Hand-over note, after the customer visit

The customer is an integrator that equips one airport's terminals for the airport police. They need a security patrol robot. It drives set rounds indoors, streams video to the control room, shows notices, connects callers and goes back to its charger by itself. They take 60 a year and fit some with their own screen or camera head.

- One charge lasts an 8-hour shift.
- It keeps pace with someone walking at 1.4 m/s, and stands within 1 m from full speed. Stairs and escalators open straight off the halls.
- Ramps are up to 1 in 12. Floors are polished stone and mustn't be scratched.
- It passes doors of 800 mm clear width and turns round in a 1,200 mm corridor.
- The camera sits at least 1,350 mm up. It looks all round without winding back, in 7 s a turn, and from 40 degrees down to 75 up.
- People will lean on it: 200 N at the head from any side without toppling it, 100 N hanging on the camera, and 200 N forward on any rear edge that invites a hand.
- Mass: aim for 100 kg.
- An emergency stop is within reach from both sides. The main switch and fuses are reached with the bodywork on.

Given interfaces: screen on VESA 100; camera head on four M6 on a 110 mm circle; dock contacts 60 mm apart, 171 mm above the floor; 22 mm panel switches and 35 mm rail gear, which their electricians stock.

Works cost should stay under 15,000 euros, with the first year's tooling spread over that year's robots.

We're a sheet-metal and machining shop that builds in small batches. There's no money for press tools, and long pieces don't fit our tumbler, so their edges are brushed by hand.

The designer's answer:

**What the terminal asks**

Adding up the groups gives chassis 41 kg, drives 14, castors 3, battery 17, electronics 8, shells 13, mast 10 and head 11. That is 117 kg, or about 1,150 N. The hardest cases are the shove at the head, 1,520 mm up, and the ramp.

**Decisions**

1. **Driven wheels at mid-length.** Two wheels on one axis, 508 mm from nose and tail, turn the robot on the spot. Its farthest point, the end of a safety edge, sweeps a 1,064 mm circle. With the axle 300 mm from the tail, the nose would sweep about 1,450 mm and jam in the corridor. Car steering needs more room still. Four castors at the corners keep the body level.

2. **Sprung drive wheels.** With the castors 320 mm either side of the axle, the middle hangs 320/12/2 = 13 mm over the foot of a ramp. Rigid wheels would lose their grip there. Each wheel sits on a milled 6061 swing arm with 17 mm of droop and 15 mm of rise. The spring is squeezed from 104 to 61 mm at 3.1 N/mm, giving 133 N. Over levers of 277 and 202 mm, plus about 70 N of the unit's own weight, each tyre presses with 250 N. The pivot is only 67 mm up, so thrust hardly jacks the body.

3. **Gearmotor plus separate axle.** The ramp takes 1,150/12 = 96 N, and starting at 1.2 m/s² another 140 N. That is 14.8 N m a wheel at 125 mm radius, against 10 rated and 25 peak; it lasts little over a second, and rolling drag adds about 2 N m. The motor's 3,000 rpm through 20:1 would allow 150 rpm, and we hold it to 122, or 1.6 m/s. A C45 axle in two 6204 bearings carries the tyre, so the gearbox bears no weight. The jaw coupling is rated 17 N m, 34 peak.

4. **Skids against toppling.** A castor can swivel until its contact is 198 mm from the middle. Upright, the robot then falls at 1,150 × 198/1,520 = 150 N. The castors can't move out, because they sweep to 325 mm and the skirt's inside is at 331. So four acetal skids on steel legs stand 5 mm off the floor and reach out under the skirts to the wheel arches' 358 mm, which gives 1,150 × 358/1,520 = 271 N. Flush with the skirts, at 336 mm, they would give 254 N. Their corners turn 529 mm from the middle, inside the robot's circle. Two more stand behind the bumpers, 19 mm up. Acetal won't scratch stone.

5. **Steel frame, battery low.** The chassis is S235 sheet and 30 × 30 × 2 tube, welded. Bolted aluminium would be lighter, but weight at floor level helps against the shove. The 48 V, 40 Ah pack holds 1,920 Wh in 11 litres. At 170 W that is 11 hours. A 30 Ah pack would be 4 kg lighter, but gives only 8.5 hours when new.

6. **Seeing people and edges.** A safety scanner in front of the mast watches a 1.2 m field. Drop sensors 88 mm ahead of the castors' pivots warn too late at speed. Two infrared sensors up the mast therefore look at the floor 860 mm ahead of the front castors, against a stopping distance estimated at 0.78 m. The scanner's plane is about 710 mm up, so low luggage is left to the depth camera, the sonars and the bumpers' safety edges. So is a crawling child, which is a miss: the scanner has to take the depth camera's place at the nose slot, 171 mm up, and the camera move up behind the hood. The scanner's 1.2 m field then starts there, not 450 mm further back, where it ends 750 mm ahead of the nose, short of the 0.78 m stop; the bumper beam and the front skid's leg have to make room, and how wide it sees through the slot must be checked.

7. **Mast of two posts.** Two 40 × 40 × 3 tubes of 6063 leave a way for the harness between them. The 200 N shove acts 888 mm above the foot. That is 178 N m, or about 19 MPa in the posts.

8. **Worm drives in the head.** A belt drive would need a brake to hold its aim. A single-start worm of 14 mm pitch diameter has a lead angle of 4 degrees and locks itself. One 50:1 set serves both pan and tilt.
   - Pan: the pods, 2.5 kg each at 135 mm, need 0.3 N m to reach 60 degrees/s in 0.3 s; 2 N m is available.
   - Tilt: the axis runs close to the pods' balance point. Even 10 mm of error on 5 kg is 0.5 N m of 2.
   - A hand's 200 N on a pod would put 200 × 135/25 = 1,080 N on one tooth. A tolerance ring slips at 6 N m and limits that to 240 N.
   - A slip ring under the hollow pan shaft gives endless turning.

9. **Formed shells.** An injection mould for one large shell, at perhaps 60,000 euros, would add 1,000 euros to each first-year robot. Vacuum-formed ABS, 4 mm thick on the body and 3 mm on the mast, needs only simple tools. The lower body is symmetric about the axle, so one bumper serves both ends. Its slot takes the depth camera in front and the charging contacts behind, which sets its height at 171 mm.

10. **Stop circuit and service.** A safety relay reads the two shoulder buttons, edges, scanner, floor sensors and wheel speeds. A button's stop cuts the drive torque and the head motors and lets the spring brakes close. Breaker, head fuses and six fuses for the electronics sit on their own 35 mm rail behind a 260 × 160 mm door in the rear hatch. On the tray, those six would need bodywork off. Two guard the converters, three the 12 V leads, and one is spare. The rail has no room for a fuse to each 12 V lead, so they share: the computer has one, screen and router the next, and the rest the third.

**How the pieces are made**

- Chassis plates, brackets, skid legs: laser-cut, bent where needed, welded. Skid legs and pivot cheeks are tumbled; long pieces, such as floor and hoops, are brushed by hand.
- Swing arms, worm carriers, head housing: milled 6061. Axles, pods, bearing seats: turned.
- Side skids: milled from 30 mm acetal, with their screws sunk.
- Worm wheels: hobbed bronze on steel worms.
- Hood, deck, hatch, side panels, skirts, bumpers, front mast shell: formed, then routed and drilled.
- Rear mast shell, spoiler, service door: flat ABS bent hot, with no cavity tool.
- Collars, apron, ring cap, lamp housings: printed PA12.
- Bought: gearmotors, wheels, castors, battery, scanner, screen, cameras, steppers, slip ring, rail gear.

**Cables**

Motor power runs along the left rail, and most signals along the right. The mast harness rises between the posts. The head's leads go through slip ring, pan shaft, tilt sleeve and hollow trunnions. Sonars, edges, lamps and head have plugs.

**Order of building**

1. Weld and coat the chassis; fit skids, castors, contacts.
2. Build each swing arm on the bench and hang it.
3. Fit drivers, the tested electronics tray and the service rail.
4. Bolt on the mast, then the finished head.
5. Fit deck, collar, mast shells and screen; then bumpers, battery, hood and hatch; skirts and side panels last.

Worn skids come off with two screws. A battery change is a workshop job: side panels and hood come off.

**Against the brief**

- Rounds, video, notices, calls and docking: the devices are drawn, but their working isn't shown; each has to be tried in the terminal.
- 8 hours: to be tested. The full rated charge gives 1,920/170 = 11. With a fifth lost to ageing and a tenth left in the pack as a reserve, it is 1,920 × 0.8 × 0.9/170 = 8.1.
- 1.4 m/s: met, 1.6, but not down ramps. Standing within 1 m: to be tested, 0.78 m estimated on the level. For the stairs it must stay under 860 mm, also wet and downhill. Down a ramp it would take 1.6 m from full speed, as the slope takes 96 of the 117 × 1.6²/(2 × 0.78) = 192 N that brake it. So the controller slows it to 1 m/s before each ramp on its map, for 0.6 m; may it fall behind a walker there? If it still slides too far in the wet, the floor sensors have to look further ahead.
- 1 in 12: met on torque, with 6 + 2 = 8 N m of 10 rated on a steady climb and 17 of 25 peak at a start; grip on polished stone to be tested, as each tyre presses with only about 170 N at the ramp's foot. Clearance is to be tested too: the rear skid needs (498 − 282)/12 = 18 of its 19 mm, and a side skid 48/12 = 4 of its 5, which leaves 1 mm for welding errors.
- Stone floors: met, with rubber, polyurethane and acetal. Sills over 5 mm meet the side skids' sloping ends.
- Door: met, 716 of 800 mm. Corridor: met, 1,064 of 1,200 mm.
- Camera: met, 1,524 mm up (1,350 asked), 6 s a turn (7), 45 degrees down to 90 up (40 and 75).
- 200 N at the head: missed. Sideways it is 271 N upright, but only about 230 N once the body leans onto its skid. A shove that follows the lean could still topple it. Lengthwise, with the castors turned inward, the end skids catch it only after 5 to 6 degrees of lean, so that shove must be worked out too. The camera has to come down towards 1,350; how far must be worked out for both shoves, with the floor sensors re-aimed. The model that follows has neither this change nor the scanner's yet; both, and the test of the stop, hold up its release.
- 100 N on the camera: met for strength. At the pod's outer side it makes 11.8 N m at the bearing, about 20 MPa at the trunnion's key seat; even trebled by the notch, that is far below the 300 or so at which C45 yields. On the sunshade's front edge it makes 10 N m about the tilt axis, so the 6 N m ring slips and the pod sinks to its stop.
- 200 N on the spoiler: to be tested, since its pylons are bonded.
- 100 kg: missed, about 117 kg. Skids and legs are 7 of those, and the pack's last 10 Ah are 4; we keep them. Can the customer accept that?
- Emergency stop: met, a button on each shoulder, 700 mm up and 180 mm in from the side. Main switch: met, behind the rear door. Fuses: partly missed. The head's and the electronics' are behind the door, but the battery's needs bodywork off; may it stay at the pack?
- VESA 100, head circle, dock contacts, panel switches and rail: met, with holes 100 × 100 mm, four M6 on 110, contacts 60 apart and 171 up, 22.3 mm holes and 35 mm rail.
- Cost: not costed. Parts, hours and a sixtieth of the tooling must be added up against the 15,000 euros before release. Formed shells, the shared bumper and the shared worm drive serve it.

design.py (build123d, millimetres) builds the pieces and their assembly, and ends with product, the parts list, where each made piece names the folder of its shop programs. Its other words: bodies: what moves as one, the first standing still; joins: how the copies of a body hold; joints: a tree, each at 0 in the pose drawn; stops: copies that meet at the end of a range; couples: gears, screws, belts and cables; rolls: how it runs on the floor; springs: their two ends; cables: drawn only; order: each copy with the way it comes from, and how far; show: about six seconds of the product at work; along: threaded on before the wire is fixed; yearly: how many are made in a year; spec: the ratings, loads, sizes and flows of such a product; drives: what moves each axis; tools: tool points with their payload. Part 1 of 5:

FILE: design.py
import functools
import math

from build123d import *


# Body skin: a crowned section swept along a side profile of tangent arcs
WALL = 4
AXLE_Y, AXLE_Z = -100, 125
HALF_LENGTH = 508  # the lower body is symmetric about the axle
NOSE_Y, TAIL_Y = AXLE_Y - HALF_LENGTH, AXLE_Y + HALF_LENGTH
SILL_Z, KNEE_Z, WAIST_Z = 45, 140, 210
KNEE_R, NOSE_R, BROW_R, TAIL_R = 300, 840, 490, 180
KNEE_ANGLE, NOSE_ANGLE = 13, 34
CROWN_R, BAND_X, STEP_X, STEP_DEPTH = 700, 236, 242, 49
BEVEL_X, BEVEL_DEPTH, FLANK_X = 293, 64, 335
SECTION_DEPTH, EDGE_R, DRAFT, SEAM = 165, 9, 3, 1
PANEL_X, BUMPER_X, SKIRT_X = 269, 241.5, 244
HOOD_TILT, HOOD_RIM, HOOD_TOP_Y, HOOD_FOOT_Z, HOOD_NOTCH_Z = 48, 545, -164, 214, 225
DECK_Y, DECK_RIM_Z, HATCH_RIM_Y, BUMPER_DEPTH, SHOULDER_R = -159, 590, 240, 95, 18
ARCH_R, ARCH_TOP_R, ARCH_X, ARCH_FOOT_Z, ARCH_EDGE_R = 300, 225, 358, 216, 16
VENT_L, VENT_W, VENT_PITCH, VENT_Z = 110, 9, 18, 290
SLOT_L, SLOT_W, SLOT_Z = 176, 28, 171
SONAR_X, SONAR_PITCH, SONAR_D, CORNER_SONAR_Z = 177, 28, 20, 118
EDGE_Z, EDGE_H, EDGE_OUT, EDGE_X = 88, 24, 10, 228
LAMP_Y, LAMP_Z, LAMP_RISE, LENS_X, LENS_T, LAMP_BACK_Y = -497, 150, 14, 253, 3, -522
BUTTON_X, BUTTON_Y, BUTTON_Z, CUP_D, CUP_TOP, CUP_BRIM, CUP_OPEN = 178, 26, 662, 48, 690, 1.5, 12
SPOILER_Y, SPOILER_CHORD, SPOILER_Z, SPOILER_T, PYLON_X = 255, 60, 679, 10, 150
PYLON_W, TIE_LAND_R, TIE_LAND_Z = 20, 425, 644
FIX_DEPTH, BUMPER_FIX_DEPTH, BUMPER_FIX_Z, GROMMET_HOLE = 88, 80, (100, 132), 10
SIDE_FIX = ((-385, 260), (185, 260), (-150, 530), (130, 530))
GUARD_FIX, FLANK_HOLE = ((352, 170), (320, 116), (162, 160)), 10  # distance from the axle and height; the holes leave the panels room to grow
SKIRT_FIX = tuple((AXLE_Y + e * y, z) for e in (-1, 1) for y, z in GUARD_FIX)
DOOR_W, DOOR_H, DOOR_Z, DOOR_GAP, DOOR_R, HINGE_L, HINGE_HOLES, KNUCKLE_D = 260, 160, 465, 1.5, 4, 150, (9.5, 60), 4.5
LOCK_D, LOCK_FLATS, LOCK_INSET, DOOR_STOP, DOOR_LAP, SWITCH_X, SWITCH_PITCH = 16, 13.5, 22, (24, 140, 10), 5, 185, 80

# Mast
MAST_R, MAST_WALL, COLLAR_Z, MAST_SEAM_Z, RING_Z, CAP_Z, CAP_TOP = 143, 3, 672, 800, 1251, 1358, 1376
FACE_Y, FACE_X, FACE_Z0, FACE_Z1, FLANK_ANGLE = -168, 114, 812, 1231, 10
SCREEN_W, SCREEN_H, SCREEN_Z, SCREEN_DEPTH, VESA = 212, 364, 1026, 28, 100
BIB_Y, BIB_R, PROW_X, PROW_Y, PROW_TIP_Y = -173, 98, 114, -86, -165
LIDAR_Y, LIDAR_D, LIDAR_HEAD_D, LIDAR_RIM_Z, LIDAR_TOP = -160, 102, 86, 697, 730
DISH_Z, DISH_R = 672, 60
CHIN_Z, CHIN_SLOPE, CHIN_X, CHIN_L, CHIN_T, CHIN_RIM = 799, 21, 110, 137, 17, 10
MIC_X, MIC_ROWS, MIC_D = 39, (-62, -98), 16
RIB_Z, RIB_T = (760, 826, 1228), 8
COLLAR_SCREW_ANGLE, SHELL_SCREW_ANGLE, SHELL_HOLE = 26, 5, 7  # the holes let the shells be set on the welded ribs
RING_LENS_Z, RING_LENS_D, LIGHT_HOLE_Z, LIGHT_HOLE_D, MULLION, PANE_ANGLE = 1320, 28, 1346, 8, 2, 89
SPEAKER_X, SPEAKER_Z = 45, 1160
CAP_SCREW_R = 115
LOOK_AT, LOOK_YAW, LOOK_DIP, LOOK_SIZE, LOOK_HOLES = (48, -100, 1318), 15, 48, (36, 22, 14), ((-10, 0), (10, 0))  # these sensors see the floor 860 ahead of the front castors

# Chassis
FLOOR_Z, FLOOR_T, PLATE_T, FLOOR_HALF, WELL_X, TOP_PLATE_Z = 187, 3, 4, 400, 246, 620
FLOOR_TOP, DECK_PLATE_TOP = FLOOR_Z + FLOOR_T, TOP_PLATE_Z + PLATE_T
TUBE, TUBE_WALL, RAIL_X, RAIL_HALF, UPRIGHT_Y = 30, 2, 165, 428, (-90, 130)
HOOP_X, HOOP_T, HOOP_DEPTH, HOOP_BAND, PILLAR_D = 261, 3, 72, 32, 20
BEAM_X, BEAM_Y, BEAM_Z, BEAM_T, BEAM_LEG = 234, -553, 86, 3, 40
CASTOR_X, CASTOR_HALF, CASTOR_H, CASTOR_D, CASTOR_TRAIL, CASTOR_HOLES = 236, 320, 128, 100, 38, (40, 30)  # as far out as they can swivel inside the skirts
CHANNEL_W, CHANNEL_T, GUARD_SPAN, GUARD_Z = 104, 3, (144, 380), (140, 105)
DROP_X, DROP_HALF, DROP_Z, DROP_TAB_W = 282, 408, 136, 22  # outside and ahead of each castor's circle
LEG_T, LEG_TOP, LEG_ARCH, LEG_NOTCH, END_LEG_TOE, SKID_T, SKID_SLEEVE, SKID_HOLE = 8, 150, (86, 86), (48, 24), (499, 80), 8, 8, 8.3  # the anti-tip skids and their legs
SIDE_SKID_L, SIDE_SKID_SOLE, SIDE_SKID_GAP, SIDE_SKID_TIP, SIDE_SKID_TOP, SIDE_SKID_SCREW = 140, 20, 5, 22, 42, (56, 30)  # it stands beside its castor, and its sloping ends ride up on a sill
END_SKID_L, END_SKID_H, END_SKID_GAP, END_SKID_REACH, END_SKID_PITCH, END_SKID_SCREW_Z = 56, 52, 19, 502, 28, 57  # it clears the foot of a 5 degree ramp
NOSE_SCREW_X, EDGE_WAY_X, BEAM_WAY_Z = 60, 130, 150
CONTACT_X, BLOCK_DEPTH, BLOCK_H, SHANK_D, SHANK_L, STUD_L, CONTACT_PIN_Z = 30, 44, 26, 12, 52, 12, 22
BATTERY, BATTERY_Y, STRAP_W, STRAP_T, STRAP_FOOT = (280, 240, 165), -260, 120, 2, 28
STRAP_PAD, STRAP_PAD_Y, STRAP_GAP = (100, 15, 10), 105, 6.7  # two foam strips, squeezed to the gap, hold the battery down
DRIVER_X, DRIVER_Y, DRIVER_HOLE_X, IMU_Y, IMU_HOLE_X = 72, -450, 56, -85, 30
TRAY_Z, TRAY_T, TRAY_X, TRAY_Y0, TRAY_Y1, TRAY_RISE = 210, 4, 140, -55, 275, 115
TRAY_MOUNTS = [(x, y) for x in (-125, 125) for y in (-38, 245)]
COMPUTER_AT, COMPUTER_HOLES, POWER_BOARD_AT, POWER_BOARD, POWER_HOLES = (-45, 55), (70, 68), (92, 60), (70, 110), (30, 50)
DIN_Y, DIN_HALF, FAN_X, FAN_Z, FAN_HOLES = 205, 112, 60, 275, 35.75  # EN 60715 top-hat rail 35 x 7.5; 80 mm fans
SERVICE_Z, SERVICE_H = 460, 50
POWER_SOCKETS = {"supply": (0, 46), "computer": (-26, 38), "screen": (-26, 26), "lidar": (-26, 14), "router": (-26, 2), "fan 1": (-27, -10), "fan 2": (-27, -20), "bus": (-27, -34),
                 **{f"sonar {k + 1}": (28 - 9 * (k // 4), 32 - 15 * (k % 4)) for k in range(8)}, "lamp 1": (28, -27), "lamp 2": (28, -37)}
ROUTER_Y, ROUTER_HOLE_X, ANTENNA_AT = 108, 62, (205, -50)

# Drive units, with z as the distance from the robot's middle
WHEEL_D, WHEEL_W, TRACK = 250, 60, 590
ARM_Z, ARM_T, ARM_L, ARM_SLOPE, ARM_HALF, ARM_HUB_R = 190, 32, 210, 16, 18, 42  # the pivot lies low, so that the drive's thrust hardly jacks the body up
ARM_TRAVEL, ARM_DROOP = 15, 17  # up and down at the wheel; the foot of a 5 degree ramp lies 14 under the castors
# 3.1 N/mm: 250 N on each tyre, 170 N at the foot of that ramp. The castors keep the other half of the weight, and stay down to twice the rated torque
SPRING_AT, SPRING_D, SPRING_WIRE, SPRING_FREE, SPRING_COILS, TAIL_TOP, TAIL_T = 75, 32, 2.8, 104, 8, 126, 14
PIN_D, STOP_AT, BUSH_D, BUSH_FLANGE, CHEEK_T, CHEEK_PLAY = 12, 90, 18, 3, 5, 0.5
PILOT_D, MOTOR_PCD, MOTOR_SHAFT_D = 50, 70, 14  # 60 mm servo flange
COUPLING_D, COUPLING_Z, COUPLING_HUB, COUPLING_GAP = 40, 198, 20, 16  # a jaw coupling of size 19
AXLE_D, AXLE_BEARING_Z, BEARING_W, BEARING_GAP, KEY_L, HUB_FACE, HUB_END, WHEEL_PCD = 20, 257, 14, 10, 18, 312, 316, 68

# Mast frame
POST, POST_WALL, POST_X, FOOT_T, FOOT_BOLTS, GUSSET = 40, 3, 75, 8, (115, 40), (38, 60)
HEAD_FOOT_Z, HEAD_PLATE_R, HEAD_PCD, RING_CAMERA_R, LIDAR_HOLES = 1350, 135, 110, 114, 25

# Head
PAN_POSE, TILT_POSE, TILT_RANGE = 5, 4, (-45, 90)
BASE_D, BASE_Z, BASE_TOP, BASE_BORE, BASE_CEILING, BOSS_TOP, LID_SCREW_R = 168, 1358, 1417, 154, 1408, 1442, 80.5
NECK_D, NECK_SCREW_R, FLANGE_D, FLANGE_SCREW_R, PAN_BEARING_Z = 150, 50, 74, 29, 1411
HOUSING_X, HOUSING_Y, HOUSING_Z, HOUSING_TOP, HOUSING_WALL, COVER_T, COVER_SCREW_Z = 80, 57, 1450, 1593, 10, 3, (1455, 1574)
TILT_Z, POD_X, POD_D, POD_BORE, POD_HALF, POD_FLAT, POD_SCREW_R, BEZEL_T = 1524, 135, 105, 86, 70, 48, 48, 8
CAMERA_GLASS, LAMP_GLASS, LED_R, WIPER_Y, WIPER_PARK, WIPER_SWEEP = 56, 78, 24, -36, 143, 100
WIPER_BOSS, WIPER_HUB_Z, WIPER_HUB_H, WIPER_SCREW_X, BLADE = 0.7, 16.5, 5.5, 4.5, (18, 57)
LEAF_T, LEAF_W, LEAF_KNEE, LEAF_DIP, LEAF_FREE = 0.4, 5, 10, 4, 3  # bent 3 degrees further than it sits: 0.8 N on the blade's middle
SHADE_R, SHADE_T, SHADE_ANGLE, SHADE_FRONT, SHADE_SCREW, SHADE_SPREAD = 60.6, 2, 59, 102, 40, 30
MODULE, TEETH, WORM_D, WHEEL_FACE, BACKLASH = 1, 50, 14, 10, 0.08
CLUTCH_D, CLUTCH_BORE, CLUTCH_W, CARRIER_PINS = 30, 32, 8, ((36, -18), (36, 18))  # a tolerance ring lets the worm wheel slip at 6 N m; two dowels set the centres
CENTRES, LEAD, MOUNT, MOTOR_Y, FAR_Y = (MODULE * TEETH + WORM_D) / 2, math.pi * MODULE, 26, 29, -35
CARRIER_SCREWS, NEMA_HOLES, MAGNET_ANGLE, WORM_SCREW = ((47, -18), (47, 18)), 15.5, 163, (200, 16)  # NEMA 17 face
CARTRIDGE_D, CARTRIDGE_FLANGE, CARTRIDGE_SCREW_R, TILT_BEARING_Z, TRUNNION_SCREW_R, CROSS_SCREW_Z = 44, 64, 27, 65, 16, (17, 31)
SLEEVE_D, SLEEVE_END, SLEEVE_WAY, STOP_POST_Z, STOP_R = 34, 58, 14, 52, 38
HEAD_BOARD, HEAD_BOARD_HOLES, PAN_BOARD_X, TILT_BOARD_AT = (58, 38), ((-25, -15), (25, 15)), -50, (30, 1486)
HEAD_SOCKETS = {"bus": (-20, 14.5), "hall": (13, 14.5), "motor": (-10, -14.5), "wiper": (8, -14.5), "lamp": (20, -14.5)}
LED_BOARD_D, LED_BOARD_Z, LED_PAD_T, LED_SCREW_X, LEAD_HOLE, CAP_SCREW_X, SLIP_RING_R = 76, 58, 0.5, 31, (-15.5, 27), 12, 17.5


def sin(a):
    return math.sin(math.radians(a))


def cos(a):
    return math.cos(math.radians(a))


def tan(a):
    return math.tan(math.radians(a))


def polar(r, count, start=0):
    return [(r * cos(start + 360 * k / count), r * sin(start + 360 * k / count)) for k in range(count)]


def grid(x, y):
    return [(u, v) for u in (-x, x) for v in (-y, y)]


def block(x0, x1, y0, y1, z0, z1):
    return Solid.make_box(x1 - x0, y1 - y0, z1 - z0, Plane((x0, y0, z0)))


def rod(d, start, way, length):
    return Solid.make_cylinder(d / 2, length, Plane(start, z_dir=way))


def tube(d, z0, z1, x=0, y=0):
    return rod(d, (x, y, z0), (0, 0, 1), z1 - z0)


def facing(point, way, across=None):
    """A place whose +z points the given way."""
    return Location(Plane(point, across, way) if across else Plane(point, z_dir=way))


def turned(profile):
    """A solid about z from (radius, z) corners; a third number chamfers that corner."""
    with BuildPart() as part:
        with BuildSketch(Plane.XZ):
            Polygon(*chamfered(profile), align=None)
        revolve(axis=Axis.Z)
    return part.part


def chamfered(profile):
    points = []
    for k, (r, z, *size) in enumerate(profile):
        for other in (profile[k - 1], profile[(k + 1) % len(profile)]) if size else ():
            part = size[0] / math.dist(other[:2], (r, z))
            points.append((r + (other[0] - r) * part, z + (other[1] - z) * part))
        points += [] if size else [(r, z)]
    return points


def ring(bore, outside, height, z=0):
    return turned([(bore / 2, z), (outside / 2, z), (outside / 2, z + height), (bore / 2, z + height)])


def folded(line, t, y0, y1):
    """Sheet of thickness t along a middle line of (x, z) corners, bent with an inner radius of 1.25 t."""
    with BuildPart() as part:
        with BuildSketch(Plane.XZ.offset(-y1)):
            with BuildLine():
                FilletPolyline(*line, radius=1.75 * t)
            trace(line_width=t)
        extrude(amount=y1 - y0)
    return part.part


def drilled(points, d, z0, z1):
    """Holes along z, to be taken out of the piece that is being built."""
    return [tube(d, z0, z1, x, y) for x, y in points]


CUT, KEEP = Mode.SUBTRACT, Mode.INTERSECT
X, Y, Z = Vector(1, 0, 0), Vector(0, 1, 0), Vector(0, 0, 1)


# ---------------------------------------------------------------- body shells
NOSE_CENTRE = (NOSE_Y + KNEE_R + (NOSE_R - KNEE_R) * cos(KNEE_ANGLE), KNEE_Z - (NOSE_R - KNEE_R) * sin(KNEE_ANGLE))
BROW_CENTRE = (NOSE_CENTRE[0] - (NOSE_R - BROW_R) * cos(NOSE_ANGLE), NOSE_CENTRE[1] + (NOSE_R - BROW_R) * sin(NOSE_ANGLE))
TOP_Z = BROW_CENTRE[1] + BROW_R
TAIL_CENTRE = (TAIL_Y - KNEE_R + ((KNEE_R - TAIL_R) - (TOP_Z - TAIL_R - KNEE_Z) * sin(KNEE_ANGLE)) / cos(KNEE_ANGLE), TOP_Z - TAIL_R)
# centre, radius, and the angles of the outward normal from straight ahead
ARCS = (((NOSE_Y + KNEE_R, KNEE_Z), KNEE_R, 0, KNEE_ANGLE), (NOSE_CENTRE, NOSE_R, KNEE_ANGLE, NOSE_ANGLE), (BROW_CENTRE, BROW_R, NOSE_ANGLE, 90),
        (TAIL_CENTRE, TAIL_R, 90, 180 - KNEE_ANGLE), ((TAIL_Y - KNEE_R, KNEE_Z), KNEE_R, 180 - KNEE_ANGLE, 180))


def on_arc(k, angle, depth):
    (y, z), r = ARCS[k][:2]
    return y - (r - depth) * cos(angle), z + (r - depth) * sin(angle)


def on_tail(z, depth):
    y0, z0 = on_arc(4, 180 - KNEE_ANGLE, depth)
    return y0 - (z - z0) * tan(KNEE_ANGLE), z


def crown(x):
    """How far the skin lies under the side profile."""
    if x <= BAND_X + 1:
        return CROWN_R - math.sqrt(CROWN_R ** 2 - x ** 2)
    return STEP_DEPTH + (BEVEL_DEPTH - STEP_DEPTH) * (x - STEP_X) / (BEVEL_X - STEP_X)


HOOD_FIX = (on_arc(1, 25, FIX_DEPTH), on_arc(2, 64, FIX_DEPTH))
DECK_FIX = (on_arc(2, 87, FIX_DEPTH + 3), (TAIL_CENTRE[0] - 20, TOP_Z - FIX_DEPTH - 3))
HATCH_FIX = (on_tail(265, FIX_DEPTH), on_tail(400, FIX_DEPTH))
HOOD_FRAME = Location(Plane(Vector(0, -sin(HOOD_TILT), cos(HOOD_TILT)) * HOOD_RIM, X, (0, -sin(HOOD_TILT), cos(HOOD_TILT))))
SIDE_FRAME = {s: Location(Plane((0, 0, 0), Y * s, X * s)) for s in (1, -1)}
FRONT_FRAME, REAR_FRAME = Location(Plane.XZ), Location(Plane((0, 0, 0), -X, Y))
ABOUT_AXLE = Pos(0, 2 * AXLE_Y, 0) * Rot(0, 0, 180)


def side_profile(depth=0, foot=0):
    with BuildLine() as line:
        at = (NOSE_Y + depth, foot)
        for k, (_, r, a, b) in enumerate(ARCS):
            if math.dist(at, on_arc(k, a, depth)) > 0.01:
                Line(at, on_arc(k, a, depth))
            ThreePointArc(on_arc(k, a, depth), on_arc(k, (a + b) / 2, depth), at := on_arc(k, b, depth))
        Line(at, (TAIL_Y - depth, foot))
    return line.wire()


def side_face(depth, foot=0):
    return Face(Wire([*side_profile(depth, foot).edges(), Edge.make_line((TAIL_Y - depth, foot), (NOSE_Y + depth, foot))]))


def cross_section(wall, half):
    """The body's section, or that of a middle panel with its drafted flanges."""
    if half == BUMPER_X:
        corners = [(half, CROWN_R - math.sqrt(CROWN_R ** 2 - half ** 2))]
    elif half == PANEL_X:
        corners = [(BAND_X, crown(BAND_X)), (STEP_X, STEP_DEPTH), (half, crown(half))]
    else:
        corners = [(BAND_X, crown(BAND_X)), (STEP_X, STEP_DEPTH), (BEVEL_X, BEVEL_DEPTH), (half, BEVEL_DEPTH + half - BEVEL_X)]
    foot = (half + (SECTION_DEPTH - corners[-1][1]) * tan(DRAFT) * (half < FLANK_X), SECTION_DEPTH)
    with BuildSketch() as section:
        with BuildLine():
            ThreePointArc((-corners[0][0], corners[0][1]), (0, 0), corners[0])
            Polyline(*corners, foot, *[(-x, d) for x, d in (foot, *corners[::-1])])
        make_face()
        fillet([v for v in section.vertices() if v.Y < SECTION_DEPTH - 1 and abs(abs(v.X) - STEP_X) > 0.01], EDGE_R)
        if half != BUMPER_X:
            fillet([v for v in section.vertices() if abs(abs(v.X) - STEP_X) < 0.01], 2)
        if wall:
            offset(amount=-wall)
    return section.sketch


@functools.cache
def skin(wall, half=FLANK_X):
    """All that lies a wall's thickness or more under the outside."""
    with BuildPart() as body:
        sweep(Pos(0, NOSE_Y, 0) * cross_section(wall, half), Plane.YZ * side_profile())
        extrude(Plane.YZ * side_face(SECTION_DEPTH - 6), half - wall - (half < FLANK_X), both=True)
    return body.part


def hood_point(x, y=None, z=None):
    """A point of the skin, as the hood's forming tool sees it."""
    if y is None:
        y = NOSE_CENTRE[0] - math.sqrt((NOSE_R - crown(x)) ** 2 - (z - NOSE_CENTRE[1]) ** 2)
    else:
        z = BROW_CENTRE[1] + math.sqrt((BROW_R - crown(x)) ** 2 - (y - BROW_CENTRE[0]) ** 2)
    return x, y * cos(HOOD_TILT) + z * sin(HOOD_TILT)


def hood_outline():
    foot, top, out = hood_point(BAND_X, z=HOOD_FOOT_Z + SEAM), hood_point(BAND_X, y=HOOD_TOP_Y - 3 * SEAM), PANEL_X + 16
    right = [foot, (STEP_X, hood_point(STEP_X, z=HOOD_FOOT_Z)[1]), hood_point(STEP_X, z=HOOD_NOTCH_Z), hood_point(out, z=HOOD_NOTCH_Z),
             hood_point(out, y=HOOD_TOP_Y), hood_point(STEP_X, y=HOOD_TOP_Y), top]
    middle, front = hood_point(BIB_R, y=BIB_Y)[1], hood_point(0, y=BIB_Y - BIB_R)[1]
    with BuildSketch() as outline:
        with BuildLine():
            Polyline(*right)
            Polyline(*[(-x, v) for x, v in right])
            ThreePointArc(foot, hood_point(0, z=HOOD_FOOT_Z), (-foot[0], foot[1]))
            ThreePointArc(top, hood_point(0, y=HOOD_TOP_Y), (-top[0], top[1]))
        make_face()
        with BuildSketch(mode=CUT):  # the notch round the apron flares into two round shoulders
            with BuildLine():
                bib = EllipticalCenterArc((0, middle), BIB_R + 2 * SEAM, middle - front + 4 * SEAM, start_angle=192, arc_size=156)
                Polyline(bib @ 1, bib @ 1 + (bib % 1) * 60, bib @ 0 - (bib % 0) * 60, bib @ 0)
            make_face()
        fillet([v for v in outline.vertices() if math.dist((abs(v.X), v.Y), right[2]) < 0.01], 5.5)
        fillet([v for v in outline.vertices() if BIB_R < abs(v.X) < BIB_R + SHOULDER_R and v.Y > middle - 5], SHOULDER_R)
    return outline.sketch


def flange_holes(places, x=PANEL_X):
    return [rod(GROMMET_HOLE, (s * (x - 10), y, z), X * s, 20) for s in (1, -1) for y, z in places]


@functools.cache
def make_hood():
    with BuildPart() as hood:
        extrude(hood_outline(), 200)
        add(HOOD_FRAME.inverse() * skin(0, PANEL_X), mode=KEEP)
        add(HOOD_FRAME.inverse() * skin(WALL, PANEL_X), mode=CUT)
        add([HOOD_FRAME.inverse() * hole for hole in flange_holes(HOOD_FIX)], mode=CUT)
    return hood.part


def deck_openings():
    with BuildSketch() as openings:
        Circle(MAST_R + SEAM)
        with Locations((0, -130)):
            Rectangle(2 * (BIB_R + SEAM), 100)
        with Locations((BUTTON_X, BUTTON_Y), (-BUTTON_X, BUTTON_Y)):
            Circle(CUP_D / 2 + 0.2)
    return openings.sketch


@functools.cache
def make_deck():
    with BuildPart() as deck:
        add(block(-300, 300, DECK_Y, TAIL_Y, DECK_RIM_Z, TOP_Z + 10))
        add(skin(0, PANEL_X), mode=KEEP)
        add(skin(WALL, PANEL_X), mode=CUT)
        extrude(deck_openings(), TOP_Z + 10, mode=CUT)
        add(flange_holes(DECK_FIX), mode=CUT)
    return deck.part


TAIL = facing((0, *on_tail(DOOR_Z, 0)), (0, cos(KNEE_ANGLE), sin(KNEE_ANGLE)), -X)


def on_hatch(across, up=0):
    """A place on the hatch's skin, measured from the door's middle as seen from behind; +z is outward."""
    return TAIL * Pos(0, up, -CROWN_R) * Rot(0, math.degrees(across / CROWN_R), 0) * Pos(0, 0, CROWN_R)


KEY_SWITCH, RELEASE_BUTTON = on_hatch(-SWITCH_X, -SWITCH_PITCH / 2), on_hatch(-SWITCH_X, SWITCH_PITCH / 2)
DOOR_HINGE, DOOR_LOCK = on_hatch((DOOR_W + DOOR_GAP) / 2), on_hatch(LOCK_INSET - DOOR_W / 2)
LEAF_HOLES = {s: [(s * HINGE_HOLES[0], k * HINGE_HOLES[1]) for k in (-1, 0, 1)] for s in (1, -1)}  # in the hatch, in the door
HINGE_SEATS = {s: [DOOR_HINGE * Pos(x, y) for x, y in points] for s, points in LEAF_HOLES.items()}


def door_opening():
    """As the hatch's router sees it."""
    def edge(up):
        return [tuple((REAR_FRAME.inverse() * on_hatch(u * (DOOR_W / 2 + DOOR_GAP), up)).position)[:2] for u in (-1, 0, 1)]

    top, foot = edge(DOOR_H / 2 + DOOR_GAP), edge(-DOOR_H / 2 - DOOR_GAP - WALL * tan(KNEE_ANGLE))
    with BuildSketch() as opening:
        with BuildLine():
            ThreePointArc(*top)
            ThreePointArc(*foot)
            Line(top[0], foot[0])
            Line(top[2], foot[2])
        make_face()
        fillet(opening.vertices(), DOOR_R)
    return opening.sketch


def hatch_vents():
    with BuildSketch() as vents:
        with Locations((0, VENT_Z)):
            with GridLocations(VENT_L + 20, VENT_PITCH, 2, 5):
                SlotOverall(VENT_L, VENT_W)
    return vents.sketch


@functools.cache
def make_hatch():
    with BuildPart() as hatch:
        add(REAR_FRAME.inverse() * block(-300, 300, HATCH_RIM_Y, TAIL_Y + 10, WAIST_Z + SEAM, DECK_RIM_Z - 2 * SEAM))
        add(REAR_FRAME.inverse() * skin(0, PANEL_X), mode=KEEP)
        add(REAR_FRAME.inverse() * skin(WALL, PANEL_X), mode=CUT)
        extrude(hatch_vents(), TAIL_Y + 10, mode=CUT)
        extrude(door_opening(), TAIL_Y + 10, mode=CUT)
        holes = [place * tube(d, -6, 2) for d, places in ((22.3, (KEY_SWITCH, RELEASE_BUTTON)), (3.4, HINGE_SEATS[1])) for place in places]
        add([REAR_FRAME.inverse() * hole for hole in (*flange_holes(HATCH_FIX), *holes)], mode=CUT)
    return hatch.part


DOOR_ANGLE = math.degrees(DOOR_W / CROWN_R)


def lock_section(play):
    return tube(LOCK_D + play, -20, 2) & block(-20, 20, -(LOCK_FLATS + play) / 2, (LOCK_FLATS + play) / 2, -20, 2)


def make_service_door():
    with BuildPart() as door:
        with BuildSketch(Plane.XZ):
            with BuildLine():
                CenterArc((0, -CROWN_R), CROWN_R - WALL / 2, 90 - DOOR_ANGLE / 2, DOOR_ANGLE)
            trace(line_width=WALL)
        extrude(amount=DOOR_H / 2, both=True)
        fillet([e for e in door.edges() if abs(e.length - WALL) < 0.01], DOOR_R)
        add([TAIL.inverse() * hole for hole in (DOOR_LOCK * lock_section(0.2), *[place * tube(3.4, -6, 2) for place in HINGE_SEATS[-1]])], mode=CUT)
    return door.part


def make_door_stop():
    """Bonded behind the hatch: the door shuts on its front, and the lock's cam turns in behind it."""
    with BuildSketch() as outline:
        RectangleRounded(*DOOR_STOP[:2], 3)
    return plate(outline.sketch, DOOR_STOP[2])


def bumper_sonar(s):
    """The middle of a pair of rangers on the skin, with +z outward."""
    angle = math.degrees(math.asin((SLOT_Z - KNEE_Z) / (KNEE_R - crown(SONAR_X))))
    yaw = math.degrees(math.asin(SONAR_X / CROWN_R))
    normal = Vector(s * sin(yaw), -cos(yaw) * cos(angle), cos(yaw) * sin(angle))
    return facing((s * SONAR_X, *on_arc(0, angle, crown(SONAR_X))), normal, Z.cross(normal))


def corner_sonar(s, end):
    """The same on a skirt's bevel; end is -1 at the nose."""
    x = (BEVEL_X + FLANK_X) / 2
    normal = Vector(s, end, 0).normalized()
    return facing((s * x, AXLE_Y + end * (HALF_LENGTH - BEVEL_DEPTH - x + BEVEL_X), CORNER_SONAR_Z), normal, Z.cross(normal))


def sonar_holes(place):
    return [place * tube(SONAR_D + 0.2, -10, 4, x) for x in (-SONAR_PITCH / 2, SONAR_PITCH / 2)]


BUMPER_FIX = tuple((NOSE_Y + BUMPER_FIX_DEPTH, z) for z in BUMPER_FIX_Z)


def bumper_slot():
    with BuildSketch() as slot:
        with Locations((0, SLOT_Z)):
            SlotOverall(SLOT_L, SLOT_W)
    return slot.sketch


@functools.cache
def make_bumper():
    with BuildPart() as bumper:
        add(FRONT_FRAME.inverse() * block(-300, 300, NOSE_Y - 10, NOSE_Y + BUMPER_DEPTH, SILL_Z, WAIST_Z - SEAM))
        add(FRONT_FRAME.inverse() * skin(0, BUMPER_X), mode=KEEP)
        add(FRONT_FRAME.inverse() * skin(WALL, BUMPER_X), mode=CUT)
        extrude(bumper_slot(), 10 - NOSE_Y, mode=CUT)
        add(tube(6, 0, -NOSE_Y, EDGE_WAY_X, EDGE_Z), mode=CUT)  # the safety edge's lead
        add([FRONT_FRAME.inverse() * hole for hole in flange_holes(BUMPER_FIX, BUMPER_X) + sonar_holes(bumper_sonar(1)) + sonar_holes(bumper_sonar(-1))], mode=CUT)
    return bumper.part


def wheel_arch(wall):
    """A shallow cone over the wheel; its foot slopes back into the flank."""
    slope, rise = (ARCH_R - ARCH_TOP_R) / (ARCH_X - FLANK_X), ARCH_X - FLANK_X + 6
    top = ARCH_TOP_R - wall * (math.hypot(1, slope) - slope)
    with BuildPart() as arch:
        add(facing((ARCH_X - wall - rise, AXLE_Y, AXLE_Z), X, -Z) * Solid.make_cone(top + slope * rise, top, rise))
        with BuildSketch(Plane.XZ):
            foot = ARCH_FOOT_Z + wall * math.hypot(1, 1.5)
            Polygon((FLANK_X - 12, foot - 18), (ARCH_X + 2, foot + 1.5 * (ARCH_X + 2 - FLANK_X)), (ARCH_X + 2, 500), (FLANK_X - 12, 500), align=None)
        extrude(amount=500, both=True, mode=KEEP)
        fillet([e for e in arch.edges() if e.bounding_box().max.X > ARCH_X - wall - 0.1], ARCH_EDGE_R - wall)
    return arch.part


@functools.cache
def flank(wall):
    return skin(wall) + wheel_arch(wall)


def handed(shape, s):
    """A shape of the right side, or its mirror image, as its forming tool sees it."""
    return SIDE_FRAME[s].inverse() * (shape if s > 0 else shape.mirror(Plane.YZ))


def side_panel(s):
    with BuildPart() as panel:
        add(handed(block(PANEL_X + 2 * SEAM, ARCH_X + 10, NOSE_Y, TAIL_Y, WAIST_Z + SEAM, TOP_Z), s))
        add(handed(flank(0), s), mode=KEEP)
        add(handed(flank(WALL), s), mode=CUT)
        add(drilled([(s * y, z) for y, z in SIDE_FIX], FLANK_HOLE, FLANK_X - 10, FLANK_X + 1), mode=CUT)
    return panel.part


def make_side_panel_right():
    return side_panel(1)


def make_side_panel_left():
    return side_panel(-1)


def lamp_outline(inset=0.0, top=WAIST_Z + 30):
    """The corner lamp seen from the side, as (y, z)."""
    with BuildSketch() as outline:
        Polygon((NOSE_Y, LAMP_Z + inset), (LAMP_Y - 42, LAMP_Z + inset), (LAMP_Y - inset, LAMP_Z + LAMP_RISE + inset), (LAMP_Y - inset, top), (NOSE_Y, top), align=None)
        fillet([v for v in outline.vertices() if v.X > NOSE_Y + 1 and v.Y < top - 1], 11 - inset)
    return outline.sketch


def lamp_prism(x0, inset=0.0, top=WAIST_Z + 30):
    return Solid.extrude(Plane.YZ.offset(x0) * lamp_outline(inset, top).face(), X * 110)


def skirt(s):
    with BuildPart() as panel:
        add(handed(block(SKIRT_X, ARCH_X, NOSE_Y, TAIL_Y, SILL_Z, WAIST_Z - SEAM), s))
        add(handed(skin(0), s), mode=KEEP)
        add(handed(skin(WALL), s), mode=CUT)
        add([handed(cut, s) for cut in (lamp_prism(SKIRT_X - 4), *sonar_holes(corner_sonar(1, -1)), *sonar_holes(corner_sonar(1, 1)))], mode=CUT)
        add(drilled([(s * y, z) for y, z in SKIRT_FIX], FLANK_HOLE, FLANK_X - 10, FLANK_X + 1), mode=CUT)
    return panel.part


def make_skirt_right():
    return skirt(1)


def make_skirt_left():
    return skirt(-1)


LAMP_BOARD = (276, 180, 48, 42)  # middle x and z, width, height
LAMP_SCREWS, LAMP_SOCKET = ((-20, 0), (20, 0)), 15


@functools.cache
def make_lamp_housing_right():
    x, z, w, h = LAMP_BOARD
    with BuildPart() as housing:
        add(lamp_prism(SKIRT_X, 0.2, WAIST_Z - SEAM))
        add(block(SKIRT_X, PANEL_X + SEAM, NOSE_Y, LAMP_BACK_Y - 14, WAIST_Z - 5, HOOD_NOTCH_Z - 7))  # fills the hood's notch
        add(skin(0), mode=KEEP)
        add(block(SKIRT_X + 4, FLANK_X, NOSE_Y, LAMP_BACK_Y, LAMP_Z - 12, LAMP_Z + 12) & skin(WALL + 0.2))  # bonding land behind the skirt
        add(block(SKIRT_X - 1, x + w / 2 + 6, LAMP_BACK_Y, LAMP_Y + 1, 0, TOP_Z), mode=CUT)
        add(lamp_prism(LENS_X - 0.2, 2.8, WAIST_Z - 4.8) - skin(LENS_T + 0.1), mode=CUT)
        add(block(x - w / 2 + 8, x + w / 2 - 8, NOSE_Y, LAMP_Y, z - h / 2 + 4, z + h / 2 - 4), mode=CUT)
        add([rod(2.3, (x + u, LAMP_BACK_Y, z + v), -Y, 9) for u, v in LAMP_SCREWS], mode=CUT)
    return housing.part


@functools.cache
def make_lamp_lens_right():
    with BuildPart() as lens:
        add(lamp_prism(LENS_X, 3, WAIST_Z - 5))
        add(skin(0), mode=KEEP)
        add(skin(LENS_T), mode=CUT)
        for k in range(5):  # flutes on the bevel
            flute = block(BEVEL_X + 5, FLANK_X - 3, NOSE_Y, LAMP_Y, LAMP_Z + 22 + 6.5 * k, LAMP_Z + 24 + 6.5 * k)
            add(flute - skin(0.8), mode=CUT)
    return lens.part


def mirrored(shape):
    with BuildPart() as part:
        add(shape.mirror(Plane.YZ))
    return part.part


def make_lamp_housing_left():
    return mirrored(make_lamp_housing_right())


def make_lamp_lens_left():
    return mirrored(make_lamp_lens_right())


def make_button_cup():
    """A well that keeps a stop button from being pressed by a passing bag; its brim lies on the deck's crown."""
    with BuildPart() as cup:
        add(turned([(20, BUTTON_Z - 2), (CUP_D / 2 + 5, BUTTON_Z - 2), (CUP_D / 2 + 4.5, CUP_TOP - 6), (CUP_D / 2 + 1, CUP_TOP), (20, CUP_TOP)]))
        add(Pos(-BUTTON_X, -BUTTON_Y, 0.1) * skin(0), mode=CUT)
        add(tube(CUP_D, BUTTON_Z - 3, CUP_TOP))
        add([tube(CUP_D - 5, BUTTON_Z, CUP_TOP), tube(22.3, BUTTON_Z - 3, BUTTON_Z)], mode=CUT)  # 22.3 panel hole of IEC 60947-5-1
        add(block(CUP_OPEN, CUP_D, -CUP_D, CUP_D, BUTTON_Z, TOP_Z) - Pos(-BUTTON_X, -BUTTON_Y, CUP_BRIM) * skin(0), mode=CUT)  # open toward the flank, for the fingers that twist the latched head
    return cup.part


def make_spoiler():
    with BuildPart() as blade:
        with BuildSketch(Plane.XZ.offset(-SPOILER_CHORD)):
            with BuildLine():
                half = math.degrees(math.asin(STEP_X / CROWN_R))
                CenterArc((0, -CROWN_R), CROWN_R - SPOILER_T / 2, 90 - half, 2 * half)
            trace(line_width=SPOILER_T)
        extrude(amount=SPOILER_CHORD)
    return blade.part


def make_spoiler_pylons():
    """Two feet on a tie, which sets them apart on the deck."""
    with BuildPart() as pylons:
        with BuildSketch(Plane.XY.offset(DECK_RIM_Z)):
            with Locations((0, SPOILER_Y + 22)):
                with GridLocations(2 * PYLON_X, 0, 2, 1):
                    SlotOverall(40, PYLON_W, rotation=90)
                Rectangle(2 * PYLON_X, 6)
        extrude(amount=SPOILER_Z - DECK_RIM_Z)
        add(rod(2 * (CROWN_R - SPOILER_T - 0.1), (0, 0, SPOILER_Z - CROWN_R), Y, TAIL_Y), mode=KEEP)
        add(Pos(0, 0, 0.1) * skin(0), mode=CUT)
        between = block(PYLON_W / 2 - PYLON_X, PYLON_X - PYLON_W / 2, SPOILER_Y, TAIL_Y, DECK_RIM_Z, SPOILER_Z)
        add(rod(2 * TIE_LAND_R, (0, 0, TIE_LAND_Z - TIE_LAND_R), Y, TAIL_Y) & between, mode=CUT)  # a land blunts the tie's rear edge on the sloping deck
    return pylons.part


# ---------------------------------------------------------------- mast shells; they part at the mast's sides
CHIN_PLANE = Plane((0, PROW_Y, CHIN_Z), X, (0, -sin(CHIN_SLOPE), cos(CHIN_SLOPE)))
MICS = [(s * MIC_X, v) for v in MIC_ROWS for s in (1, -1)]


def radial(angle, z, r=MAST_R):
    """A place on the mast's skin, with +z outward; the angle is from +x."""
    return facing((r * cos(angle), r * sin(angle), z), (cos(angle), sin(angle), 0))


def mast_screws(end, angle, heights):
    return [radial(end * a, z) for a in (angle, 180 - angle) for z in heights]


COLLAR_SCREWS = {end: mast_screws(end, COLLAR_SCREW_ANGLE, RIB_Z[:1]) for end in (1, -1)}
SHELL_SCREWS = {end: mast_screws(end, SHELL_SCREW_ANGLE, RIB_Z[1:]) for end in (1, -1)}


@functools.cache
def collar_foot():
    """The mast's round foot, flared onto the deck."""
    with BuildPart() as foot:
        add(turned([(MAST_R - 1, 680), (MAST_R + 8, 680), (MAST_R + 5, 700), (MAST_R - 1, 722)]))
        add(Pos(0, 0, 0.6) * skin(0), mode=CUT)
        add(tube(2 * MAST_R, COLLAR_Z, MAST_SEAM_Z - SEAM))
    return foot.part


def chin_panel_outline(gap=0.0):
    with BuildSketch() as outline:
        Ellipse(CHIN_X - CHIN_RIM + gap, CHIN_L - CHIN_RIM + gap)
        with Locations((0, -22 + gap)):
            Rectangle(300, 300, align=(Align.CENTER, Align.MAX), mode=KEEP)
        fillet(outline.vertices().group_by(Axis.Y)[-1], 2)
    return outline.sketch


def prow(inset, z0, z1):
    with BuildPart() as wedge:
        with BuildSketch(Plane.XY.offset(z0)):
            Polygon((-PROW_X, PROW_Y + inset), (0, PROW_TIP_Y + inset), (PROW_X, PROW_Y + inset), (MAST_R + 20, PROW_Y + inset + 20), (MAST_R + 20, 10), (-MAST_R - 20, 10),
                    (-MAST_R - 20, PROW_Y + inset + 20), align=None)
        extrude(amount=z1 - z0)
    return wedge.part


def lidar_room():
    return [tube(LIDAR_D + 2 * SEAM, 600, LIDAR_RIM_Z + 1, y=LIDAR_Y), tube(LIDAR_HEAD_D + 3, 600, LIDAR_TOP + 2, y=LIDAR_Y)]


@functools.cache
def make_apron():
    """The dish round the lidar, bonded to the collar's prow."""  # printed apart from the collar, which leaves a bond line
    def dish(drop):
        return Pos(0, LIDAR_Y, DISH_Z - drop) * turned([(0, 0), (DISH_R + drop / 2, 0), (DISH_R + 45 + drop / 2, 36), (0, 36)])

    with BuildPart() as hood_room:
        with BuildSketch():
            add(hood_outline())
            offset(amount=SEAM)
            with Locations((0, hood_point(0, y=HOOD_TOP_Y)[1])):
                with GridLocations(2 * (BIB_R + SHOULDER_R) + 104, 0, 2, 1):
                    Rectangle(100, 100)
        extrude(amount=200)
    with BuildPart() as apron:
        with BuildSketch(Plane.XY.offset(640)):
            with Locations((0, BIB_Y)):
                Circle(BIB_R)
                Rectangle(2 * BIB_R, PROW_Y - BIB_Y, align=(Align.CENTER, Align.MIN))
        extrude(amount=80)
        add(block(-BIB_R - 2 * SHOULDER_R, BIB_R + 2 * SHOULDER_R, DECK_Y - 2 * SHOULDER_R, DECK_Y - SEAM, 640, 720) - HOOD_FRAME * hood_room.part - block(-BIB_R + 9, BIB_R - 9, NOSE_Y, 0, 0, 720))  # wings behind the hood's shoulders
        add(Pos(0, 0, 2) * skin(0), mode=KEEP)
        add(Pos(0, 0, -5) * skin(0) - dish(5), mode=CUT)
        add(dish(0), mode=CUT)
        add(tube(LIDAR_D + 8, DISH_Z - 4, LIDAR_RIM_Z - 2, y=LIDAR_Y))
        add([prow(-0.1, 600, MAST_SEAM_Z), *lidar_room()], mode=CUT)
    return apron.part


@functools.cache
def make_collar_front():
    under_chin = CHIN_PLANE.location * block(-200, 200, -200, 200, -200, -4)
    with BuildPart() as chin:
        with BuildSketch(CHIN_PLANE):
            Ellipse(CHIN_X, CHIN_L)
            Rectangle(300, 300, align=(Align.CENTER, Align.MAX), mode=KEEP)
        extrude(amount=-CHIN_T)
        fillet([e for e in chin.edges() if e.geom_type != GeomType.LINE], 4)
    with BuildPart() as collar:
        add(collar_foot())
        add(prow(0, 600, MAST_SEAM_Z), mode=KEEP)
        add(block(-200, 200, -300, PROW_Y - 14, 0, 900) - under_chin, mode=CUT)
        add(chin.part)
        add(tube(2 * MAST_R, MAST_SEAM_Z - SEAM - MAST_WALL, MAST_SEAM_Z - SEAM) & block(-200, 200, -200, PROW_Y + 3, 0, 900))  # closes the mast over the chin
        add(prow(4, 600, 900) & tube(2 * (MAST_R - MAST_WALL), 600, 900) & (under_chin + block(-200, 200, PROW_Y + 2, 20, 0, 900)), mode=CUT)
        add(lidar_room(), mode=CUT)
        extrude(CHIN_PLANE * chin_panel_outline(0.3), -2.1, mode=CUT)
        add([CHIN_PLANE.location * tube(MIC_D + 1, -13, 0, x, v) for x, v in MICS], mode=CUT)
        add([CHIN_PLANE.location * rod(6, (x, MIC_ROWS[1], -10), Y, -MIC_ROWS[1] + 10) for x in (MIC_X, -MIC_X)], mode=CUT)  # ways for the microphones' leads
        add([place * tube(SHELL_HOLE, -5, 3) for place in COLLAR_SCREWS[-1]], mode=CUT)
        add([block(-200, 200, -0.25, 200, 0, 900), block(-200, 200, -300, 200, MAST_SEAM_Z - SEAM, 900)], mode=CUT)
    return collar.part


def make_collar_rear():
    with BuildPart() as collar:
        add(collar_foot())
        add([tube(2 * (MAST_R - MAST_WALL), 600, 900), block(-200, 200, -200, 0.25, 0, 900)], mode=CUT)
        add([place * tube(SHELL_HOLE, -5, 3) for place in COLLAR_SCREWS[1]], mode=CUT)
    return collar.part


def make_chin_panel():
    with BuildPart() as panel:
        with BuildSketch():
            add(chin_panel_outline())
            with Locations(*MICS):
                Circle(MIC_D / 2 + 0.1, mode=CUT)
        extrude(amount=2)
    return panel.part


@functools.cache
def mast_front(wall):
    """The round mast and the screen's housing, as the forming tool sees them."""
    depth = -FACE_Y - wall - 28
    with BuildPart() as body:
        for z, grow in ((-FACE_Y - wall, 0), (28, depth)):
            with BuildSketch(Plane.XY.offset(z)):
                x, y0, y1 = FACE_X - wall + (grow + wall) * tan(FLANK_ANGLE), FACE_Z0 + wall - (grow + wall) * tan(2.5), FACE_Z1 - wall + (grow + wall) * tan(5)
                with Locations((0, (y0 + y1) / 2)):
                    RectangleRounded(2 * x, y1 - y0, 9 - wall)
        loft()
        fillet(body.edges().group_by(Axis.Z)[-1], 5.5 - wall)
        for s in (1, -1):  # bevels under the flanks, whose crease climbs toward the mast's side
            add(facing((s * FACE_X, FACE_Z0 + 3.5, -FACE_Y), (s, -1, tan(4))) * block(-300, 300, -300, 300, -wall, 60), mode=CUT)
        add(rod(2 * (MAST_R - wall), (0, MAST_SEAM_Z - 40, 0), Y, RING_Z - MAST_SEAM_Z + 80))
    return body.part


def screen_opening():
    with BuildSketch() as opening:
        with Locations((0, SCREEN_Z)):
            RectangleRounded(SCREEN_W + 2 * SEAM, SCREEN_H + 2 * SEAM, 6)
    return opening.sketch

@functools.cache
def make_mast_shell_front():
    with BuildPart() as shell:
        add(block(-200, 200, MAST_SEAM_Z, RING_Z, 0.25, 200))
        add(mast_front(0), mode=KEEP)
        add(mast_front(MAST_WALL), mode=CUT)
        extrude(screen_opening(), 200, mode=CUT)
        add([FRONT_FRAME.inverse() * place * tube(SHELL_HOLE, -5, 3) for place in SHELL_SCREWS[-1]], mode=CUT)
    return shell.part


REAR_SHELL_ANGLE = 179.8
SOUND_HOLES = [(90 + 4 * i, SPEAKER_Z + 10 * j) for i in range(-6, 7) for j in range(-2, 3)]  # angle and height


def make_mast_shell_rear():
    with BuildPart() as shell:
        with BuildSketch(Plane.XY.offset(MAST_SEAM_Z)):
            with BuildLine():
                CenterArc((0, 0), MAST_R - MAST_WALL / 2, 90 - REAR_SHELL_ANGLE / 2, REAR_SHELL_ANGLE)
            trace(line_width=MAST_WALL)
        extrude(amount=RING_Z - MAST_SEAM_Z)
        add([place * tube(SHELL_HOLE, -5, 3) for place in SHELL_SCREWS[1]] + [radial(a, z) * tube(4.5, -5, 3) for a, z in SOUND_HOLES], mode=CUT)
    return shell.part


PANES = [Rot(0, 0, a) for a in (270, 0, 90, 180)]


def make_ring_window():
    """One of four panes of black acrylic that passes infrared, for the look-ahead sensors; each has the holes of a camera and its light sensor."""
    with BuildPart() as window:
        with BuildSketch(Plane.XY.offset(RING_Z + SEAM)):
            with BuildLine():
                CenterArc((0, 0), MAST_R - MAST_WALL / 2, -PANE_ANGLE / 2, PANE_ANGLE)
            trace(line_width=MAST_WALL)
        extrude(amount=CAP_Z - RING_Z - SEAM)
        add([radial(0, RING_LENS_Z) * tube(RING_LENS_D, -6, 3), radial(0, LIGHT_HOLE_Z) * tube(LIGHT_HOLE_D, -6, 3)], mode=CUT)
    return window.part


def make_ring_cap():
    inner, hole = MAST_R - MAST_WALL - 0.2, BASE_D / 2 + 1
    with BuildPart() as cap:
        add(turned([(hole, CAP_TOP - 3), (inner - 8, CAP_TOP - 3), (inner - 3, CAP_TOP - 9), (inner - 3, CAP_Z - 6), (inner, CAP_Z - 6, 0.8), (inner, CAP_Z), (MAST_R, CAP_Z),
                    (MAST_R, CAP_TOP - 11), (MAST_R - 9, CAP_TOP), (hole, CAP_TOP)]))
        add(drilled(polar(CAP_SCREW_R, 4, 45), 10, HEAD_FOOT_Z, CAP_TOP - 1))
        with BuildSketch(Plane.XY.offset(RING_Z + SEAM)):  # mullions between the panes
            with PolarLocations(inner - 0.1, 4, 45):
                Rectangle(2.6, 12, align=(Align.MAX, Align.CENTER))
                Rectangle(MAST_R - inner, MULLION, align=(Align.MIN, Align.CENTER))
        extrude(amount=CAP_Z + 1 - RING_Z - SEAM)
        add(drilled(polar(CAP_SCREW_R, 4, 45), 2.8, HEAD_FOOT_Z, HEAD_FOOT_Z + 14), mode=CUT)
    return cap.part


# ---------------------------------------------------------------- standard parts
def shank(d, length):
    return [(0, -length), (d / 2, -length, min(0.12 * d, 0.6)), (d / 2, 0)]


def with_socket(solid, key, top, depth):
    with BuildPart() as screw:
        add(solid)
        with BuildSketch(Plane.XY.offset(top)):
            RegularPolygon(key / 2, 6, major_radius=False)
        extrude(amount=-depth, mode=CUT)
    return screw.part


@functools.cache
def cap_screw(d, length):  # ISO 4762
    head, key = {3: (5.5, 2.5), 4: (7, 3), 5: (8.5, 4), 6: (10, 5), 8: (13, 6)}[d]
    return with_socket(turned([*shank(d, length), (head / 2, 0), (head / 2, d, 0.09 * d), (0, d)]), key, d, 0.55 * d)


@functools.cache
def button_screw(d, length):  # ISO 7380
    r, h, key = 0.95 * d, 0.55 * d, {3: 2, 4: 2.5, 5: 3, 6: 4}[d]
    return with_socket(turned([*shank(d, length), (r, 0), (r, 0.15 * h), (0.9 * r, 0.4 * h), (0.68 * r, 0.76 * h), (0.42 * r, h), (0, h)]), key, h, 0.6 * h)


@functools.cache
def flat_screw(d, length):  # ISO 10642
    return with_socket(turned([*shank(d, length)[:2], (d / 2, -0.62 * d), (1.12 * d, 0), (0, 0)]), 2, 0, 0.44 * d)


@functools.cache
def set_screw(d, length):  # ISO 4026
    return with_socket(turned([*shank(d, length), (0, 0)]), d / 2, 0, 0.39 * d)


@functools.cache
def tapping_screw(d, length):
    return turned([(0, -length), (0.1 * d, -length), (d / 2, 0.8 * d - length), (d / 2, 0), (0.95 * d, 0), (0.95 * d, 0.48 * d), (0.64 * d, 0.83 * d), (0, 0.83 * d)])


def hexagon(flats, height, bore=0):
    with BuildPart() as part:
        with BuildSketch():
            RegularPolygon(flats / 2, 6, major_radius=False)
            if bore:
                Circle(bore / 2, mode=CUT)
        extrude(amount=height)
    return part.part


def lock_nut(d):  # ISO 10511
    flats, steel, height = {3: (5.5, 2.4, 4), 6: (10, 5.2, 7)}[d]
    return hexagon(flats, steel, d) + turned([(d / 2, steel), (0.47 * flats, steel), (0.4 * flats, height), (d / 2, height)])


SLOTTED_NUT_H = 8.7


def slotted_nut():  # GUK M17 x 1
    return ring(17, 28, SLOTTED_NUT_H) - [Rot(0, 0, a) * block(12, 15, -2, 2, 0, SLOTTED_NUT_H) for a in (0, 90, 180, 270)]


def limiter(d, sleeve, wall, flange, t):
    """Its sleeve takes the screw's force, and its flange lies on the shell at z = 0."""
    return turned([(d / 2 + 0.15, -wall), (sleeve / 2, -wall), (sleeve / 2, 0), (flange / 2, 0), (flange / 2, t, t / 3), (d / 2 + 0.15, t)])


def ring_lug():
    return ring(6.4, 12, 1) + block(5, 11, -3, 3, 0, 1) + rod(6, (10, 0, 3), X, 10)


WELD_NUT = {5: (9, 4.2), 6: (10, 5), 8: (14, 6.5)}  # DIN 928: side and height


def weld_nut(d):
    with BuildPart() as nut:
        with BuildSketch():
            RectangleRounded(WELD_NUT[d][0], WELD_NUT[d][0], 1)
            Circle(d / 2, mode=CUT)
        extrude(amount=WELD_NUT[d][1])
    return nut.part


@functools.cache
def standoff(d, length, stud):
    return hexagon(5.5, length) + turned([*shank(d, stud), (0, 0)]) - tube(d, length - min(2.4 * d, length - 1), length)


def key(length=KEY_L):  # DIN 6885 A, 6 x 6, lying along x on z = 0
    with BuildPart() as part:
        with BuildSketch():
            SlotOverall(length, 6)
        extrude(amount=6)
    return part.part


def dowel(d, length):  # ISO 2338
    return turned([(0, 0), (d / 2, 0, d / 10), (d / 2, length, d / 10), (0, length)])


def e_clip():  # DIN 6799 9
    return ring(9, 18.5, 1.1) - block(0, 10, -3.8, 3.8, 0, 2)


def circlip(groove, t):  # DIN 472, as it sits in its groove
    return ring(groove - 8, groove, t) - block(0, groove, -4, 4, 0, t)


def inner_ring(bore, outside, width):
    return ring(bore, bore + 0.32 * (outside - bore), width)


def outer_ring(bore, outside, width):
    return ring(bore + 0.32 * (outside - bore) + 0.2, outside, width)


def lip_seal(bore, outside, width):
    return turned([(bore / 2, 0), (bore / 2 + 1.5, 0), (bore / 2 + 2, width - 1.5), (outside / 2 - 1.5, width - 1.5), (outside / 2 - 1.5, 0), (outside / 2, 0), (outside / 2, width), (bore / 2 + 1, width)])


def buffer(tapped=False):
    body = turned([*shank(6, 18), (10, 0), (10, 20), (0, 20)])
    return body - tube(6, 12, 20) if tapped else body


def grommet():
    return turned([(2.6, 0), (8, 0), (8, 5.5), (GROMMET_HOLE / 2, 5.5), (GROMMET_HOLE / 2, 9.6), (6.5, 9.6), (6.5, 10.5), (5, 12), (2.6, 12)])


def cable_bush(hole, wall):
    """A rubber bush that is pushed into a hole; its flange lies on z = 0."""
    return turned([(hole / 2 - 1.5, -wall), (hole / 2 + 0.1, -wall, 0.5), (hole / 2 + 0.1, 0), (hole / 2 + 2, 0), (hole / 2 + 2, 1.5, 0.5), (hole / 2 - 1.5, 1.5, 0.5)])


def case(w, d, h, r=3, ears=(), ear_d=4.5, ear_t=2):
    """A bought box standing on z = 0, on a flange that takes its screws."""
    with BuildPart() as part:
        Box(w, d, h, align=(Align.CENTER, Align.CENTER, Align.MIN))
        fillet(part.edges().filter_by(Axis.Z), r)
        chamfer(part.edges().group_by(Axis.Z)[-1], min(r / 2, 1.5))
        if ears:
            with BuildSketch():
                RectangleRounded(2 * max(abs(x) for x, _ in ears) + 12, 2 * max(abs(y) for _, y in ears) + 14, 3)
                with Locations(*ears):
                    Circle(ear_d / 2, mode=CUT)
            extrude(amount=ear_t)
    return part.part


# ---------------------------------------------------------------- bought units
def castor_plate():
    with BuildPart() as plate:
        with BuildSketch():
            RectangleRounded(100, 85, 7.5)
            with Locations(*grid(*CASTOR_HOLES)):
                Circle(4.5, mode=CUT)
        extrude(amount=-3)
        add(turned([(0, -18.7), (6, -18.7), (9, -15.7), (6, -15.7), (6, -7.5), (29.4, -7.5), (23, -3), (0, -3)]))  # ball race and king pin
    return plate.part


CASTOR_AXLE = Vector(-CASTOR_TRAIL, 0, CASTOR_D / 2 - CASTOR_H)


def castor_fork():
    with BuildPart() as fork:
        with BuildSketch(Plane.XZ):
            Polygon((32, -13), (-32, -13), (-51, -76), (-48, -87), (-38, -91), (-29, -88), (32, -23), align=None)
        extrude(amount=24.5, both=True)
        add(block(-60, 60, -22, 22, -100, -15.5), mode=CUT)
        add([turned([(0, -13), (32, -13), (29.4, -8), (0, -8)]), rod(10, CASTOR_AXLE - Y * 30, Y, 60)])
        add([facing(CASTOR_AXLE + Y * 24.5 * s, Y * s) * hexagon(16, 6.5) for s in (1, -1)])
        add(tube(12.2, -20, 0), mode=CUT)
    return fork.part


def castor_wheel():
    r = CASTOR_D / 2
    with BuildPart() as wheel:
        add(facing(CASTOR_AXLE, Y) * turned([(5.1, -21.8), (11, -21.8), (11, -6), (33, -6), (36, -16), (r, -16, 4), (r, 16, 4), (36, 16), (33, 6), (11, 6), (11, 21.8), (5.1, 21.8)]))
    return wheel.part


def gearmotor_case():
    """Encoder, brake, brushless motor and 20:1 planetary gearbox, from the inner end outward."""
    with BuildPart() as unit:
        add([tube(50, 8, 24), tube(56, 24, 54), Pos(0, 0, 54) * case(60, 60, 72, 8), tube(60, 124, 178), Pos(0, 0, 178) * case(60, 60, 12, 1), tube(PILOT_D - 0.04, ARM_Z, ARM_Z + 3)])
        add([tube(MOTOR_SHAFT_D + 0.2, 183, 194), *drilled(polar(MOTOR_PCD / 2, 4, 45), 5, 178, ARM_Z)], mode=CUT)
    return unit.part


def gearmotor_shaft():
    return turned([(0, 184), (6.99, 184), (6.99, 218, 0.5), (0, 218)]) + block(4, 9, -2.49, 2.49, 198, 215)


def jaws(start, angle, z0, z1, count=3):
    with BuildPart() as part:
        with BuildSketch(Plane.XZ):
            Polygon((10.5, z0), (COUPLING_D / 2, z0), (COUPLING_D / 2, z1), (10.5, z1), align=None)
        revolve(axis=Axis.Z, revolution_arc=angle)
    return [Rot(0, 0, start + 360 * k / count) * part.part for k in range(count)]


def coupling_hub(bore, key_w, key_top, first_jaw=40):
    """Its jaws stand on z = 0, and a set screw bears on its key."""
    with BuildPart() as hub:
        add([turned([(bore / 2, -COUPLING_HUB, 0.5), (COUPLING_D / 2, -COUPLING_HUB, 1), (COUPLING_D / 2, 0), (bore / 2, 0)]), *jaws(first_jaw, 40, 0, COUPLING_GAP - 2)])
        add([block(0, key_top + 0.3, -key_w / 2, key_w / 2, -COUPLING_HUB, 0), rod(5, (bore / 2, 0, -COUPLING_HUB / 2), X, COUPLING_D / 2)], mode=CUT)
    return hub.part


def coupling_spider():
    return tube(COUPLING_D, 0, COUPLING_GAP) - jaws(-20, 40, -1, COUPLING_GAP + 1, 6)


def wheel_disc():
    z0, z1, face = (TRACK - WHEEL_W) / 2 + 3, (TRACK + WHEEL_W) / 2 - 3, HUB_FACE + 4
    with BuildPart() as wheel:
        add(turned([(20.1, HUB_FACE), (92, HUB_FACE), (96, HUB_FACE - 6), (96, z0), (100, z0), (100, z1), (96, z1), (92, face), (20.1, face)]))
        add(drilled(polar(WHEEL_PCD / 2, 4, 45), 9, HUB_FACE, z1) + drilled(polar(68, 6), 34, HUB_FACE, z1), mode=CUT)
    return wheel.part
